# Cable gland for armoured cable, Zone 1

## Who needs it and why
Fitters on oil, gas and chemical sites lead armoured cables into explosion-proof boxes. They need a gland that holds back an explosion inside the box, earths the armour and keeps weather out.

## What it must fit
- Enclosure: hole tapped M20 x 1.5, countersunk 1.2 to 2 mm.
- Round cable: 9 to 14 mm over the outer sheath, 6 to 10 mm over the inner sheath, armour wires of 0.8 to 1.25 mm.
- Crowded walls: at most 65 mm outside the wall on any listed cable, within a 32 mm circle.

## Goals and targets
- Ex db and Ex eb, gas group II. The entry thread has eight full turns, to IEC 60079-1.
- Holds 30 bar from inside the box, on every listed cable.
- Armour earth fault: 3 kA for one second.
- IP66 once fitted; -60 to +80 °C outdoors.
- Spanner joints bear 35 Nm with dry threads.
- Tightening must not twist the cable.
- Can be opened for inspection and closed again with hand tools.
- Keeps dust out before a cable is fitted.

## Volume and cost
- 20,000 a year.
- Factory cost below €7 each.

## Open
Layout, materials, processes and suppliers are the designer's choice.

The designer's answer:

**What the gland must survive**

Three loads set the sizes: 30 bar from the enclosure, the spanner on the armour joint, and the earth fault. The cable adds a spread: the same pieces must close on inner sheaths of 6 to 10 mm, wires of 0.8 to 1.25 mm and outer sheaths of 9 to 14 mm.

**Decisions**

1. **Three shells in line, two spanner joints.** An entry body screws into the wall, a middle sleeve closes the armour clamp, and a cap nut closes the weather seal. Separate joints let each adjust to its own part of the cable.

2. **The inner seal is a diaphragm.** Poured compound would block the flame, but can't be opened for inspection. A plain rubber bush, 15.5 mm outside and 10.2 mm in bore, has a section of 107 mm². Round a 6 mm sheath it must fill 160 mm², so it loses a third of its length; on 10 mm it loses about 3%. One fixed stroke can't do both. A fourth shell for that stroke needs about 11 mm (a 6 mm hexagon and five 1 mm threads), and only 9 mm of the 65 is free. So a silicone lip of 5 mm bore stretches over the sheath, and an explosion presses it on harder.

3. **The seal's rim is squeezed by a metal stop.** The cone lands after shortening the 7 mm rim by 0.86 mm, or 12%, whatever the cable. More torque doesn't reach the rubber. A 12 mm spigot on the cone backs the rim from inside. The rim's section swells by 14% where the pocket offers 11%, so it fills the pocket.

4. **The armour is wedged between 12° tapers.** The force runs from sleeve ledge through ring, wires and cone to the body, all in metal. The closed tapers lie 0.6 mm apart, so the thinnest wire stops the ring 1.0 mm short of closed and the thickest 3.2 mm. The ring's full 6.1 mm of taper still lies over the cone on the thickest.

5. **A conical floor keeps the cable from twisting.** The sleeve drags the ring at a mean radius of 8.9 mm. A flat floor would hold the cone at 8.5 mm and lose. Sloped 30° off square, it holds at 8.5 / cos 30° = 9.8 mm, so the ring slips on the ledge first.

6. **The socket wall carries the pull.** At 35 Nm and friction 0.2, the sleeve pulls with 35,000 / (2.47 thread + 0.16 lead + 1.78 ledge) = 7.9 kN. The wall under the M22 x 1 thread root is 1.0 mm thick, or 64 mm², giving 123 MPa. Free-cutting brass yields near 310 MPa. The O-ring groove lies ahead of the socket floor, outside this path.

7. **An O-ring seals the sliding joint.** It fits any clamp position. The groove is 19.8 mm across and the sleeve's mouth 22.2 mm, so the 1.5 mm cord is squeezed to 1.2 mm, or 20%. On the thickest wire the smooth bore still reaches 0.97 mm past the cord's crown.

8. **The outer seal works like a piston.** A tube of 14.3 mm bore passes the 14 mm cable. Rubber squeezed straight against the sleeve's thread would be cut, so the sleeve has a plain 20.3 mm nose that enters a smooth 20.5 mm chamber in the nut. A deep 30° seat in the nose turns the rubber inward. Counted from the nut's delivered position, it fills its room after about 0.9 mm of travel on 14 mm cable and 4.1 mm on 9 mm; the metal stop comes at 4.5 mm.

9. **A loose washer takes the nut's rubbing.** The nut turns on metal and the seal stays still. A thin blanking disc beside it keeps dust out until the fitter removes it.

10. **The entry thread is 15 mm long.** Less 1.2 mm run-out and 1 mm chamfer, 12.8 mm remains: 8.5 full turns. The run-out sits in the hole's countersink.

11. **Brass, from one hexagon bar.** Stainless steel would also serve, but cuts slowly, and the €7 aim favours free-cutting C360 with nickel plating. A 30 mm hexagon (34.6 mm over corners) fits the 32 mm circle only with its corners turned, and uses 44% more brass than 25 mm. A 27 mm bar (31.2 mm) fits as it is, but still uses 17% more. So all three shells come from 25 mm bar, corners turned to 27.3 mm.

12. **Silicone for all rubber.** Common nitrile stiffens well above -60 °C.

**How each piece is made at 20,000 a year**

- Entry body, middle sleeve, cap nut: sawn hexagon bar, turned and nickel plated. Both inside threads end in an undercut. Plating takes four times its thickness from a thread's play, so threads are cut with that allowance.
- Armour cone, clamping ring: turned from round bar and plated. The cone's taper, grip grooves and landing shoulder are cut in one chucking, so they run true.
- Inner and outer seal: compression moulded, with the parting line at an end face, off the sealing bands.
- Blanking disc, skid washer: stamped from 0.5 mm C260 brass strip, tumbled free of burrs and plated.
- Bought: one silicone O-ring, 19.5 x 1.5 mm.

**Order of assembly**

1. Roll the O-ring into the body's groove.
2. Push in the inner seal, lip first.
3. Push the cone's spigot into the seal's rim, then drop in the clamping ring.
4. Screw on the sleeve by hand.
5. Seat the outer seal, nose first; add disc and washer.
6. Screw on the cap nut until it touches.

On site the fitter takes out the disc, spreads the armour over the loose cone, then tightens sleeve and nut in turn.

**Check against the brief**

- *Ex db and Ex eb, gas group II:* not shown. A certification body has to test the gland to IEC 60079-0, -1 and -7, flame transmission and seal ageing included.
- *M20 x 1.5, eight full turns:* met, 8.5 on the thread. Past a 2 mm countersink 8.0 of them can engage, and a sealing washer under the shoulder would take from that.
- *Cable range:* met by size. The outer sheath passes a 14.3 mm bore and the inner sheath 10.2 mm in the cone, and the inner seal's lip stretches; at full travel the outer seal has 11% more rubber than its room round a 9 mm cable.
- *65 mm outside the wall:* met, 56.1 mm at worst (thickest wire, 14 mm cable).
- *32 mm circle:* met, 27.3 mm.
- *30 bar:* to be tested. The metal is easy: at the entry thread's root, 3 MPa x 7.5 / 1.58 = 14 MPa. I estimate that the diaphragm holds on a 6 mm sheath, but rubber stiffness and friction are assumed.
- *3 kA for one second:* on the thickest wire all of it crosses 71 mm² of cone at a grip groove, which warms by about 37 K (I²ρt / A²c, with c per volume). The contacts are to be tested.
- *IP66:* to be tested. The entry thread needs the fitter's washer or sealant.
- *-60 to +80 °C:* suits silicone; seal grip when cold is to be tested.
- *35 Nm, armour joint:* body and sleeve bear it; the cone misses it on the thickest wire, and the ring is to be tested. I estimate that on 1.25 mm wire the ring's thin mouth swells to the socket wall at 8.1 kN, against 7.9 kN dry, which leaves little reserve. On that wire the cone's wall under the ring has a section of 7.9 mm². With 12° of taper and 11.3° of friction it is squeezed to about 7,900 / (2π x 7.9 x tan 23.3°) = 370 MPa, above the brass's 310, so its thin end may close on the inner sheath. With grease (friction 0.15) the pull is 10.5 kN, so a greased joint must be tightened less. A thicker ring would need larger shells. So does the thicker wall that the cone must get round its 10.2 mm bore; the 32 mm circle has 4.7 mm to spare for them. Both pieces are then to be tested.
- *35 Nm, entry thread:* met; 35,000 / (2.20 + 0.24 + 2.24) = 7.5 kN on 82 mm² at the root gives 91 MPa, against 310.
- *35 Nm, cap nut:* missed on thick cable. On 14 mm no metal stop is reached, and 7.9 kN on 176 mm² would put 45 MPa on the rubber. Before release, loose brass stop rings between the nut's front end and the sleeve's hexagon must take that force on every listed cable, in lengths found by test that still let the outer seal keep water out. They add to the cost, and the fitter has to pick the right one. The model doesn't have these rings yet. About three threads are engaged there.
- *No twisting:* to be tested; the margin is 9.8 against 8.9 mm, at equal friction.
- *Reopening:* two spanners undo the shells, but the clamp's release isn't shown. The taper stays locked on the wires only if friction exceeds 0.21, and the 0.2 used here is assumed. Release is to be tested after 35 Nm; if the clamp sticks, ring and cone need a steeper taper.
- *Dust before fitting:* met at the cable end by the disc, which is no flameproof stopper.
- *Below €7:* not costed; quotes for every piece, stop rings included, have to be added up. One hexagon bar size, free-cutting brass, stamped discs and a standard O-ring serve it.

design.py (build123d, millimetres) builds the pieces and their assembly, and ends with product, the parts list, where each made piece names the folder of its shop programs. Its other words: bodies: what moves as one, the first standing still; joints: a tree, each at 0 in the pose drawn; stops: copies that meet at the end of a range; followers: pushed along until they touch; springs: their two ends; order: each copy with the way it comes from, and how far; show: about six seconds of the product at work; stands: false if it is held, hung or bolted down; mounted: what a wall, door or bench holds; comes_out: pulls right out; yearly: how many are made in a year; spec: the ratings, loads, sizes and flows of such a product; tools: tool points with their payload; tolerances: datums, sizes and fits that matter, by piece.

FILE: design.py
"""Flameproof M20 gland for armoured cable of 9 to 14 mm. Each piece lies along its own Z, which points to the enclosure."""
from math import acos, cos, radians, tan

from build123d import *


# The three shells: drawn hexagon bar with its corners turned off
FLATS, CORNERS, SHOULDER_D, BARREL = 25, 27.3, 24.8, 24
HEX_SLOPE = tan(radians(30))
HEX_CHAMFER, FACE_CHAMFER = ((CORNERS - d) / 2 * HEX_SLOPE for d in (BARREL, SHOULDER_D))
EDGE, BLEND = 0.3, 0.4
JOINT_D, JOINT_CHAMFER = 22, 0.7  # both joining threads
BODY_PITCH, BODY_CORE = 1, 21  # M22 x 1 between entry body and sleeve
NUT_PITCH, NUT_CORE = 1.25, 20.7  # M22 x 1.25 between sleeve and cap nut
UNDERCUT_D, UNDERCUT_WIDTH = 22.2, 1.5  # behind both inside threads
SEAT_SLOPE = tan(radians(20))  # the inner seal's seat, and the socket's lead-in
FUNNEL_ANGLE = radians(30)  # the inner seal's funnel and the outer seal's seat
FUNNEL_SLOPE = tan(FUNNEL_ANGLE)

# Entry body; z = 0 is the shoulder that bears on the enclosure
ENTRY_D, ENTRY_PITCH, ENTRY_CHAMFER = 20, 1.5, 1  # gland thread M20 x 1.5, IEC 60423
ENTRY_LENGTH, RUN_OUT = 15, 1.2  # the flame path to IEC 60079-1: eight full threads and no undercut, so longer by the tool's run-out
ENTRY_BORE = 15
BODY_HEX, BODY_NECK, BODY_THREAD = 4, 8.6, 9.7
GROOVE_D, GROOVE_WIDTH = 19.8, 2
O_RING_BORE, O_RING_CORD = 19.5, 1.5
SOCKET_D, SOCKET_DEPTH = 18.7, 8.4  # the cone lands on its floor, so that the clamp's force passes neither rubber nor O-ring groove
FLOOR_SLOPE = tan(radians(30))  # grips the cone harder than the sleeve drags the ring, so the cable is not twisted
CHAMBER_D, CHAMBER_DEPTH, THROAT, ENTRY_BORE_DEPTH = 15.5, 8, 13.5, 12  # room for the inner seal's rim and for its stretched lip
GROOVE_Z = -BODY_HEX - BODY_NECK - GROOVE_WIDTH
BODY_END = GROOVE_Z - BODY_THREAD
FLOOR_Z = BODY_END + SOCKET_DEPTH
SEAT_Z = FLOOR_Z + CHAMBER_DEPTH

# Inner seal, the flameproof one: a diaphragm; z = 0 is the rear edge of its rim
RIM_D, RIM_BORE, RIM_LENGTH = 15.2, 12, 7  # squeezed by an eighth when the cone has landed, whatever the cable, and then fills its pocket round the spigot
FUNNEL_D, LIP_D, LIP_BORE, LIP_LENGTH = 13, 8.5, 5, 5  # the lip stretches over an inner sheath of 6 to 10, and an explosion presses it on
FUNNEL_Z = RIM_LENGTH + (RIM_D - FUNNEL_D) / 2 * SEAT_SLOPE
LIP_Z = FUNNEL_Z + (FUNNEL_D - LIP_D) / 2 / FUNNEL_SLOPE
LAND_Z = LIP_Z - (LIP_D - LIP_BORE) / 2 * tan(FUNNEL_ANGLE / 2)
LIP_END = LAND_Z + LIP_LENGTH

# Armour cone and clamping ring, for wire of 0.8 to 1.25; z = 0 is where the ring's mouth meets the cone's flange
CLAMP_SLOPE = tan(radians(12))
CONE_FLANGE_D, CONE_FLANGE, CONE_D, CONE_LENGTH, CONE_BORE = 18.5, 2, 15.6, 10, 10.2
TAIL_D, TAIL_LENGTH = 15.2, 1.8  # the tail that presses the inner seal's rim
SPIGOT_D, SPIGOT_LENGTH = RIM_BORE, 5.5  # backs the rim from inside and shuts it in behind the seat, so that an explosion cannot blow it in beside a thin cable
GRIP_GROOVES, GRIP_PITCH, GRIP_WIDTH, GRIP_DEPTH = 5, 1.5, 0.6, 0.2  # grooves that bite the wires
ARMOUR_GAP = 0.6  # between the tapers when closed: under the thinnest wire; the thickest holds ring and sleeve 3.2 back
RING_D, RING_LENGTH, RING_BORE, RING_FLANGE_D, RING_FLANGE = 18.4, 8, 14.2, 20.4, 1.2  # it has room to swell in the socket, and its flange never reaches the body
RING_MOUTH = CONE_D + 2 * ARMOUR_GAP
TAIL_END = CONE_FLANGE + TAIL_LENGTH
SPIGOT_END = TAIL_END + SPIGOT_LENGTH

# Middle sleeve; z = 0 is its rear end
SLEEVE_LENGTH, SLEEVE_THREAD, SLEEVE_NECK_D, SLEEVE_NECK, SLEEVE_HEX = 36, 8, 20.3, 4.7, 6
NOSE = 4.5  # a plain piston in the nut's chamber, which keeps the rubber out of the thread
MOUTH_D, MOUTH_DEPTH, LEAD_IN = 22.2, 5.8, 0.6  # on the thickest wire this bore still reaches 0.9 past the O-ring's crown
LEDGE_DEPTH, LEDGE_LAND = 17, 0.6  # the ledge that drives the clamping ring
SLEEVE_BORE, SLEEVE_SEAT_D = 14.5, 18.7  # cable way, and the deep seat that turns the outer seal inward and keeps it from turning
THREAD_RISE = (JOINT_D - SLEEVE_NECK_D) / 2
THREAD_END = NOSE + SLEEVE_THREAD
HEX_Z = THREAD_END + SLEEVE_NECK
LEDGE_Z = SLEEVE_LENGTH - LEDGE_DEPTH
UNDERCUT_Z = LEDGE_Z + LEDGE_LAND

# Outer seal, skid washer, and the disc that keeps dust out until a cable is fitted (it is no flameproof stopper); z = 0 is the rear face of each
OUTER_SEAL_D, OUTER_SEAL_BORE, OUTER_SEAL_BAND, WAIST_R = 20.4, 14.3, 6.2, 0.5
OUTER_SEAL_TIP = 14.9  # its nose lies in the sleeve's seat
DISC_D, WASHER_BORE, SHEET = 20.2, 14.5, 0.5

# Cap nut; z = 0 is its rear face
NUT_LENGTH, NUT_HEX, NUT_FACE_D = 17.5, 6.1, 23
CABLE_HOLE, HOLE_CHAMFER = 16, 0.4
NUT_WALL, NUT_CHAMBER_D, NUT_CHAMBER = 2, 20.5, 7.1  # end wall, and the smooth chamber of the seal, whose chamfered mouth is the nut's stop
NUT_STOP_Z = NUT_WALL + NUT_CHAMBER
NUT_UNDERCUT_Z = NUT_STOP_Z + (UNDERCUT_D - NUT_CHAMBER_D) / 2
NUT_THREAD_Z = NUT_UNDERCUT_Z + UNDERCUT_WIDTH

# Turned and moulded outlines as (diameter, z), from rear to front
BODY_OUTSIDE = [
    (JOINT_D - 2 * JOINT_CHAMFER, BODY_END), (JOINT_D, BODY_END + JOINT_CHAMFER), (JOINT_D, -BODY_HEX),
    (SHOULDER_D, -BODY_HEX), (CORNERS, FACE_CHAMFER - BODY_HEX), (CORNERS, -FACE_CHAMFER), (SHOULDER_D, 0),
    (ENTRY_D, 0), (ENTRY_D, ENTRY_LENGTH - ENTRY_CHAMFER), (ENTRY_D - 2 * ENTRY_CHAMFER, ENTRY_LENGTH)]
BODY_CHAMBER = [
    (SOCKET_D + 2 * LEAD_IN * SEAT_SLOPE, BODY_END), (SOCKET_D, BODY_END + LEAD_IN), (SOCKET_D, FLOOR_Z),
    (CHAMBER_D, FLOOR_Z + (SOCKET_D - CHAMBER_D) / 2 * FLOOR_SLOPE), (CHAMBER_D, SEAT_Z), (THROAT, SEAT_Z + (CHAMBER_D - THROAT) / 2 * SEAT_SLOPE)]
BODY_OUTLET = [
    (THROAT, ENTRY_LENGTH - ENTRY_BORE_DEPTH - (ENTRY_BORE - THROAT) / 2), (ENTRY_BORE, ENTRY_LENGTH - ENTRY_BORE_DEPTH),
    (ENTRY_BORE, ENTRY_LENGTH - HOLE_CHAMFER), (ENTRY_BORE + 2 * HOLE_CHAMFER, ENTRY_LENGTH)]
SLEEVE_OUTSIDE = [
    (SLEEVE_NECK_D, 0), (SLEEVE_NECK_D, NOSE), (JOINT_D, NOSE + THREAD_RISE), (JOINT_D, THREAD_END),
    (SLEEVE_NECK_D, THREAD_END + THREAD_RISE), (SLEEVE_NECK_D, HEX_Z),
    (CORNERS, HEX_Z + (CORNERS - SLEEVE_NECK_D) / 2 * HEX_SLOPE), (CORNERS, HEX_Z + SLEEVE_HEX - HEX_CHAMFER),
    (BARREL, HEX_Z + SLEEVE_HEX), (BARREL, SLEEVE_LENGTH - EDGE / HEX_SLOPE), (BARREL - 2 * EDGE, SLEEVE_LENGTH)]
SLEEVE_SEAT = [(SLEEVE_SEAT_D, 0), (SLEEVE_BORE, (SLEEVE_SEAT_D - SLEEVE_BORE) / 2 / FUNNEL_SLOPE)]
SLEEVE_INSIDE = [
    (SLEEVE_BORE, LEDGE_Z - EDGE), (SLEEVE_BORE + 2 * EDGE, LEDGE_Z), (BODY_CORE, LEDGE_Z), (BODY_CORE, UNDERCUT_Z),
    (JOINT_D, UNDERCUT_Z), (JOINT_D, SLEEVE_LENGTH - MOUTH_DEPTH),
    (MOUTH_D, SLEEVE_LENGTH - MOUTH_DEPTH), (MOUTH_D, SLEEVE_LENGTH - LEAD_IN), (MOUTH_D + 2 * LEAD_IN * HEX_SLOPE, SLEEVE_LENGTH)]
NUT_OUTSIDE = [
    (NUT_FACE_D, 0), (CORNERS, (CORNERS - NUT_FACE_D) / 2 * HEX_SLOPE), (CORNERS, NUT_HEX - HEX_CHAMFER),
    (BARREL, NUT_HEX), (BARREL, NUT_LENGTH - EDGE), (BARREL - 2 * EDGE, NUT_LENGTH)]
NUT_STOP = [(NUT_CHAMBER_D, NUT_STOP_Z), (UNDERCUT_D, NUT_UNDERCUT_Z)]
NUT_INSIDE = [
    (CABLE_HOLE + 2 * HOLE_CHAMFER, 0), (CABLE_HOLE, HOLE_CHAMFER), (CABLE_HOLE, NUT_WALL), (NUT_CHAMBER_D, NUT_WALL),
    *NUT_STOP, (UNDERCUT_D, NUT_THREAD_Z), (JOINT_D, NUT_THREAD_Z), (JOINT_D, NUT_LENGTH)]
CONE_SHOULDER = [(CONE_FLANGE_D, CONE_FLANGE), (TAIL_D, CONE_FLANGE + (CONE_FLANGE_D - TAIL_D) / 2 * FLOOR_SLOPE)]
CONE_SPIGOT = [(TAIL_D, TAIL_END), (SPIGOT_D, TAIL_END), (SPIGOT_D, SPIGOT_END - EDGE / FUNNEL_SLOPE), (SPIGOT_D - 2 * EDGE, SPIGOT_END)]
CONE_OUTSIDE = [(CONE_D - 2 * CONE_LENGTH * CLAMP_SLOPE, -CONE_LENGTH), (CONE_D, 0), (CONE_FLANGE_D, 0), *CONE_SHOULDER, *CONE_SPIGOT]
CONE_INSIDE = [
    (CONE_BORE + 2 * EDGE, -CONE_LENGTH), (CONE_BORE, EDGE - CONE_LENGTH),
    (CONE_BORE, SPIGOT_END - EDGE), (CONE_BORE + 2 * EDGE, SPIGOT_END)]
GRIP_FLOORS = [(CONE_D - 2 * (n * GRIP_PITCH * CLAMP_SLOPE + GRIP_DEPTH), -n * GRIP_PITCH) for n in range(GRIP_GROOVES, 0, -1)]
RING_OUTSIDE = [(RING_FLANGE_D, -RING_LENGTH), (RING_FLANGE_D, RING_FLANGE - RING_LENGTH), (RING_D, RING_FLANGE - RING_LENGTH), (RING_D, 0)]
RING_INSIDE = [
    (RING_BORE + 2 * EDGE, -RING_LENGTH), (RING_BORE, EDGE - RING_LENGTH),
    (RING_BORE, (RING_BORE - RING_MOUTH) / 2 / CLAMP_SLOPE), (RING_MOUTH, 0)]
INNER_SEAL_OUTSIDE = [(RIM_D, 0), (RIM_D, RIM_LENGTH), (FUNNEL_D, FUNNEL_Z), (LIP_D, LIP_Z), (LIP_D, LIP_END)]
INNER_SEAL_INSIDE = [(RIM_BORE, 0), (RIM_BORE, LAND_Z - (RIM_BORE - LIP_BORE) / 2 / FUNNEL_SLOPE), (LIP_BORE, LAND_Z), (LIP_BORE, LIP_END)]
OUTER_SEAL_LENGTH = OUTER_SEAL_BAND + (SLEEVE_SEAT_D - OUTER_SEAL_TIP) / 2 / FUNNEL_SLOPE
OUTER_SEAL_OUTSIDE = [(OUTER_SEAL_D, 0), (OUTER_SEAL_D, OUTER_SEAL_BAND), (SLEEVE_SEAT_D, OUTER_SEAL_BAND), (OUTER_SEAL_TIP, OUTER_SEAL_LENGTH)]


def section(outline, back_to=0, blends=()):
    """The half section between an outline and the axis, or another diameter; blends: the corners that are rounded."""
    with BuildSketch(Plane.XZ) as sketch:
        with BuildLine():
            Polyline((back_to / 2, outline[0][1]), *[(d / 2, z) for d, z in outline], (back_to / 2, outline[-1][1]), close=True)
        make_face()
        for d, z in blends:
            fillet(sketch.vertices().sort_by_distance((d / 2, z))[0], BLEND)
    return sketch.sketch


def hexagon_bar(start, end):
    with BuildPart() as bar:
        with BuildSketch(Plane.XY.offset(start)):
            RegularPolygon(FLATS / 2, 6, major_radius=False)
        extrude(amount=end - start)
    return bar.part


def make_entry_body():
    with BuildPart() as body:
        add(hexagon_bar(BODY_END, ENTRY_LENGTH))
        revolve(section(BODY_OUTSIDE, blends=[(JOINT_D, -BODY_HEX), (ENTRY_D, 0)]), Axis.Z, mode=Mode.INTERSECT)
        revolve(section(BODY_CHAMBER + BODY_OUTLET), Axis.Z, mode=Mode.SUBTRACT)
        revolve(section([(GROOVE_D, GROOVE_Z), (GROOVE_D, GROOVE_Z + GROOVE_WIDTH)], BARREL), Axis.Z, mode=Mode.SUBTRACT)
    return body.part


def make_middle_sleeve():
    with BuildPart() as sleeve:
        add(hexagon_bar(0, SLEEVE_LENGTH))
        revolve(section(SLEEVE_OUTSIDE, blends=[(SLEEVE_NECK_D, HEX_Z)]), Axis.Z, mode=Mode.INTERSECT)
        revolve(section(SLEEVE_SEAT + SLEEVE_INSIDE), Axis.Z, mode=Mode.SUBTRACT)
        revolve(section([(UNDERCUT_D, UNDERCUT_Z), (UNDERCUT_D, UNDERCUT_Z + UNDERCUT_WIDTH)]), Axis.Z, mode=Mode.SUBTRACT)
    return sleeve.part


def make_cap_nut():
    with BuildPart() as nut:
        add(hexagon_bar(0, NUT_LENGTH))
        revolve(section(NUT_OUTSIDE, blends=[(BARREL, NUT_HEX)]), Axis.Z, mode=Mode.INTERSECT)
        revolve(section(NUT_INSIDE), Axis.Z, mode=Mode.SUBTRACT)
    return nut.part


def make_armour_cone():
    with BuildPart() as cone:
        revolve(section(CONE_OUTSIDE), Axis.Z)
        revolve(section(CONE_INSIDE), Axis.Z, mode=Mode.SUBTRACT)
        for d, z in GRIP_FLOORS:
            revolve(section([(d, z), (d, z + GRIP_WIDTH)], CONE_FLANGE_D), Axis.Z, mode=Mode.SUBTRACT)
    return cone.part


def make_clamping_ring():
    with BuildPart() as ring:
        revolve(section(RING_OUTSIDE), Axis.Z)
        revolve(section(RING_INSIDE), Axis.Z, mode=Mode.SUBTRACT)
    return ring.part


def make_inner_seal():
    with BuildPart() as seal:
        revolve(section(INNER_SEAL_OUTSIDE), Axis.Z)
        revolve(section(INNER_SEAL_INSIDE), Axis.Z, mode=Mode.SUBTRACT)
    return seal.part


def make_outer_seal():
    with BuildPart() as seal:
        revolve(section(OUTER_SEAL_OUTSIDE, OUTER_SEAL_BORE), Axis.Z)
        with Locations((0, 0, OUTER_SEAL_BAND / 2)):
            Torus(OUTER_SEAL_D / 2, WAIST_R, mode=Mode.SUBTRACT)
    return seal.part


def make_blanking_disc():
    with BuildPart() as disc:
        with BuildSketch():
            Circle(DISC_D / 2)
        extrude(amount=SHEET)
    return disc.part


def make_skid_washer():
    with BuildPart() as washer:
        with BuildSketch():
            Circle(DISC_D / 2)
            Circle(WASHER_BORE / 2, mode=Mode.SUBTRACT)
        extrude(amount=SHEET)
    return washer.part


def make_o_ring():
    with BuildPart() as ring:
        Torus((O_RING_BORE + O_RING_CORD) / 2, O_RING_CORD / 2)
    return ring.part


# The stack along x as delivered: hand-tight, so that the seals are only nipped until spanners close them on a cable
NIP = 0.2
TILT = 6
AXIS_Z = CORNERS / 2 * cos(acos(FLATS / CORNERS) - radians(TILT))
DISC_X = NUT_WALL + SHEET
OUTER_SEAL_X = DISC_X + SHEET
SLEEVE_X = OUTER_SEAL_X + OUTER_SEAL_BAND - NIP
CLAMP_X = SLEEVE_X + LEDGE_Z + RING_LENGTH
TAIL_X = CLAMP_X + TAIL_END
SEAT_X = TAIL_X + RIM_LENGTH - NIP
BODY_X = SEAT_X - SEAT_Z
SLEEVE_TRAVEL = BODY_X + FLOOR_Z + (SOCKET_D - CONE_FLANGE_D) / 2 * FLOOR_SLOPE - (CLAMP_X + CONE_FLANGE)
NUT_TRAVEL = SLEEVE_X + NOSE + (NUT_CHAMBER_D - SLEEVE_NECK_D) / 2 - NUT_STOP_Z  # closes the outer seal on a 9 mm cable, with a tenth of its rubber to spare
SLEEVE_OFF, NUT_OFF = 22, NUT_LENGTH - SLEEVE_X + NUT_PITCH  # once off its thread a shell is pulled clear, not turned
SLEEVE_TIGHT, NUT_TIGHT = 360 * SLEEVE_TRAVEL / BODY_PITCH, 360 * NUT_TRAVEL / NUT_PITCH


def on_axis(x, turn=0):
    return Location((x, 0, AXIS_Z), (turn, 90, 30))


def thread(male, d, pitch, start, end):
    return {"male": male, "d": d, "pitch": pitch, "from": [0, 0, start], "to": [0, 0, end]}


if __name__ == "__main__":
    assembly = Compound(children=[
        on_axis(BODY_X, TILT) * make_entry_body(),  # Entry body-1
        on_axis(BODY_X + GROOVE_Z + GROOVE_WIDTH / 2) * make_o_ring(),  # O-ring-1
        on_axis(SEAT_X - RIM_LENGTH) * make_inner_seal(),  # Inner seal-1
        on_axis(CLAMP_X) * make_armour_cone(),  # Armour cone-1
        on_axis(CLAMP_X) * make_clamping_ring(),  # Clamping ring-1
        on_axis(SLEEVE_X, TILT) * make_middle_sleeve(),  # Middle sleeve-1
        on_axis(OUTER_SEAL_X) * make_outer_seal(),  # Outer seal-1
        on_axis(DISC_X) * make_blanking_disc(),  # Blanking disc-1
        on_axis(NUT_WALL) * make_skid_washer(),  # Skid washer-1
        on_axis(0, -TILT) * make_cap_nut(),  # Cap nut-1
    ])

REAR, ALONG = [-1, 0, 0], {"at": [0, 0, AXIS_Z], "axis": [1, 0, 0]}
product = {
    "name": "Flameproof M20 cable gland for armoured cable",
    "yearly": 20000,
    "pieces": {
        "Entry body": {"folder": "entry_body", "material": "brass C360", "finish": "nickel", "threads": [
            thread(True, ENTRY_D, ENTRY_PITCH, ENTRY_LENGTH, RUN_OUT), thread(True, JOINT_D, BODY_PITCH, BODY_END, GROOVE_Z)]},
        "Middle sleeve": {"folder": "middle_sleeve", "material": "brass C360", "finish": "nickel", "threads": [
            thread(False, JOINT_D, BODY_PITCH, SLEEVE_LENGTH - MOUTH_DEPTH, UNDERCUT_Z + UNDERCUT_WIDTH), thread(True, JOINT_D, NUT_PITCH, NOSE, THREAD_END)]},
        "Cap nut": {"folder": "cap_nut", "material": "brass C360", "finish": "nickel", "threads": [
            thread(False, JOINT_D, NUT_PITCH, NUT_LENGTH, NUT_THREAD_Z)]},
        "Armour cone": {"folder": "armour_cone", "material": "brass C360", "finish": "nickel"},
        "Clamping ring": {"folder": "clamping_ring", "material": "brass C360", "finish": "nickel"},
        "Inner seal": {"folder": "inner_seal", "material": "silicone", "finish": "black rubber"},
        "Outer seal": {"folder": "outer_seal", "material": "silicone", "finish": "black rubber"},
        "Blanking disc": {"folder": "blanking_disc", "material": "brass C260", "finish": "nickel"},
        "Skid washer": {"folder": "skid_washer", "material": "brass C260", "finish": "nickel"},
        "O-ring": {"bought": f"ORING {O_RING_BORE}x{O_RING_CORD}", "material": "silicone", "finish": "black rubber"},
    },
    "bodies": {
        "entry": ["Entry body-1", "O-ring-1", "Inner seal-1"],
        "clamp": ["Armour cone-1", "Clamping ring-1"],  # two loose pieces; on a cable the wires hold the ring 1 to 3.2 further back
        "sleeve": ["Middle sleeve-1"],
        "washer": ["Skid washer-1", "Blanking disc-1", "Outer seal-1"],  # three loose pieces; the disc is taken out before a cable goes in
        "nut": ["Cap nut-1"],
    },
    "joints": [
        {"name": "sleeve", "type": "screw", "on": "entry", "moves": "sleeve", **ALONG, "pitch": BODY_PITCH,
         "range": [-360 * SLEEVE_OFF / BODY_PITCH, SLEEVE_TIGHT], "comes_out": True},
        {"name": "clamp", "type": "slide", "on": "entry", "moves": "clamp", **ALONG, "range": [0, SLEEVE_TRAVEL]},  # they also lift out when the sleeve is off
        {"name": "nut", "type": "screw", "on": "sleeve", "moves": "nut", **ALONG, "pitch": NUT_PITCH,
         "range": [-360 * NUT_OFF / NUT_PITCH, NUT_TIGHT], "comes_out": True},
        {"name": "washer", "type": "slide", "on": "sleeve", "moves": "washer", **ALONG, "range": [0, NUT_TRAVEL]},  # they also lift off when the nut is off
    ],
    "followers": [
        {"joint": "clamp", "between": ["Clamping ring-1", "Middle sleeve-1"], "toward": -1},
        {"joint": "washer", "between": ["Skid washer-1", "Cap nut-1"], "toward": -1},
    ],
    "springs": [
        {"copy": "Inner seal-1", "from": ["entry", [SEAT_X, 0, AXIS_Z]], "to": ["clamp", [TAIL_X, 0, AXIS_Z]]},
        {"copy": "Outer seal-1", "from": ["sleeve", [SLEEVE_X, 0, AXIS_Z]], "to": ["washer", [OUTER_SEAL_X, 0, AXIS_Z]]},
    ],
    "stops": [
        {"joint": "clamp", "at": SLEEVE_TRAVEL, "between": ["Armour cone-1", "Entry body-1"]},
        {"joint": "nut", "at": NUT_TIGHT, "between": ["Cap nut-1", "Middle sleeve-1"]},  # chamfer on chamfer; on a thicker cable the seal stops it sooner
    ],
    "order": [
        {"put": ["Entry body-1"]},
        {"put": ["O-ring-1"], "from": REAR, "travel": 15},
        {"put": ["Inner seal-1"], "from": REAR, "travel": 30},
        {"put": ["Armour cone-1"], "from": REAR, "travel": 20},
        {"put": ["Clamping ring-1"], "from": REAR, "travel": 15},
        {"put": ["Middle sleeve-1"], "from": REAR, "travel": 25},
        {"put": ["Outer seal-1"], "from": REAR, "travel": 10},
        {"put": ["Blanking disc-1"], "from": REAR, "travel": 10},
        {"put": ["Skid washer-1"], "from": REAR, "travel": 10},
        {"put": ["Cap nut-1"], "from": REAR, "travel": 25},
    ],
    "show": [
        {"move": {"sleeve": SLEEVE_TIGHT}, "seconds": 1.5},
        {"move": {"nut": NUT_TIGHT}, "seconds": 2.5},
        {"move": {"nut": 0}, "seconds": 1},
        {"move": {"sleeve": 0}, "seconds": 1},
    ],
    "tolerances": {
        "Entry body": {"features": [{"at": [GROOVE_D / 2, 0, GROOVE_Z + GROOVE_WIDTH / 2], "size": "h9", "ra": 1.6}]},
        "Middle sleeve": {"features": [{"at": [MOUTH_D / 2, 0, SLEEVE_LENGTH - MOUTH_DEPTH / 2], "size": "H9", "ra": 0.8}]},
    },
    "stands": False,
    "mounted": ["Entry body-1"],
    "spec": {
        "mates": [["Entry body-1", "gland M20"]],
        "swap": {"pull": REAR, "grip": "Cap nut-1", "release": "nut", "live": False, "tools": True},
        "size": [BODY_X + ENTRY_LENGTH, CORNERS, round(2 * AXIS_Z)], "grams": 140,
        "volts": 1000, "hz": 50, "ka": 3,  # nothing here is live: these are the cable's volts and the armour's earth fault for one second
        "ip": 66, "celsius": [-60, 80], "use": "outdoor",  # IP66 when tight on a cable, with the fitter's washer or sealant at the entry thread
        # The hand works both threads through a spanner
        "work": [{"drive": "sleeve", "by": "hand", "out": "clamp", "travel": SLEEVE_TRAVEL}, {"drive": "nut", "by": "hand", "out": "washer", "travel": NUT_TRAVEL}],
        "loads": [{"joint": "sleeve", "newton_metres": 35}, {"joint": "nut", "newton_metres": 35}, {"in": "Entry body-1", "bar": 30}],
    },
}
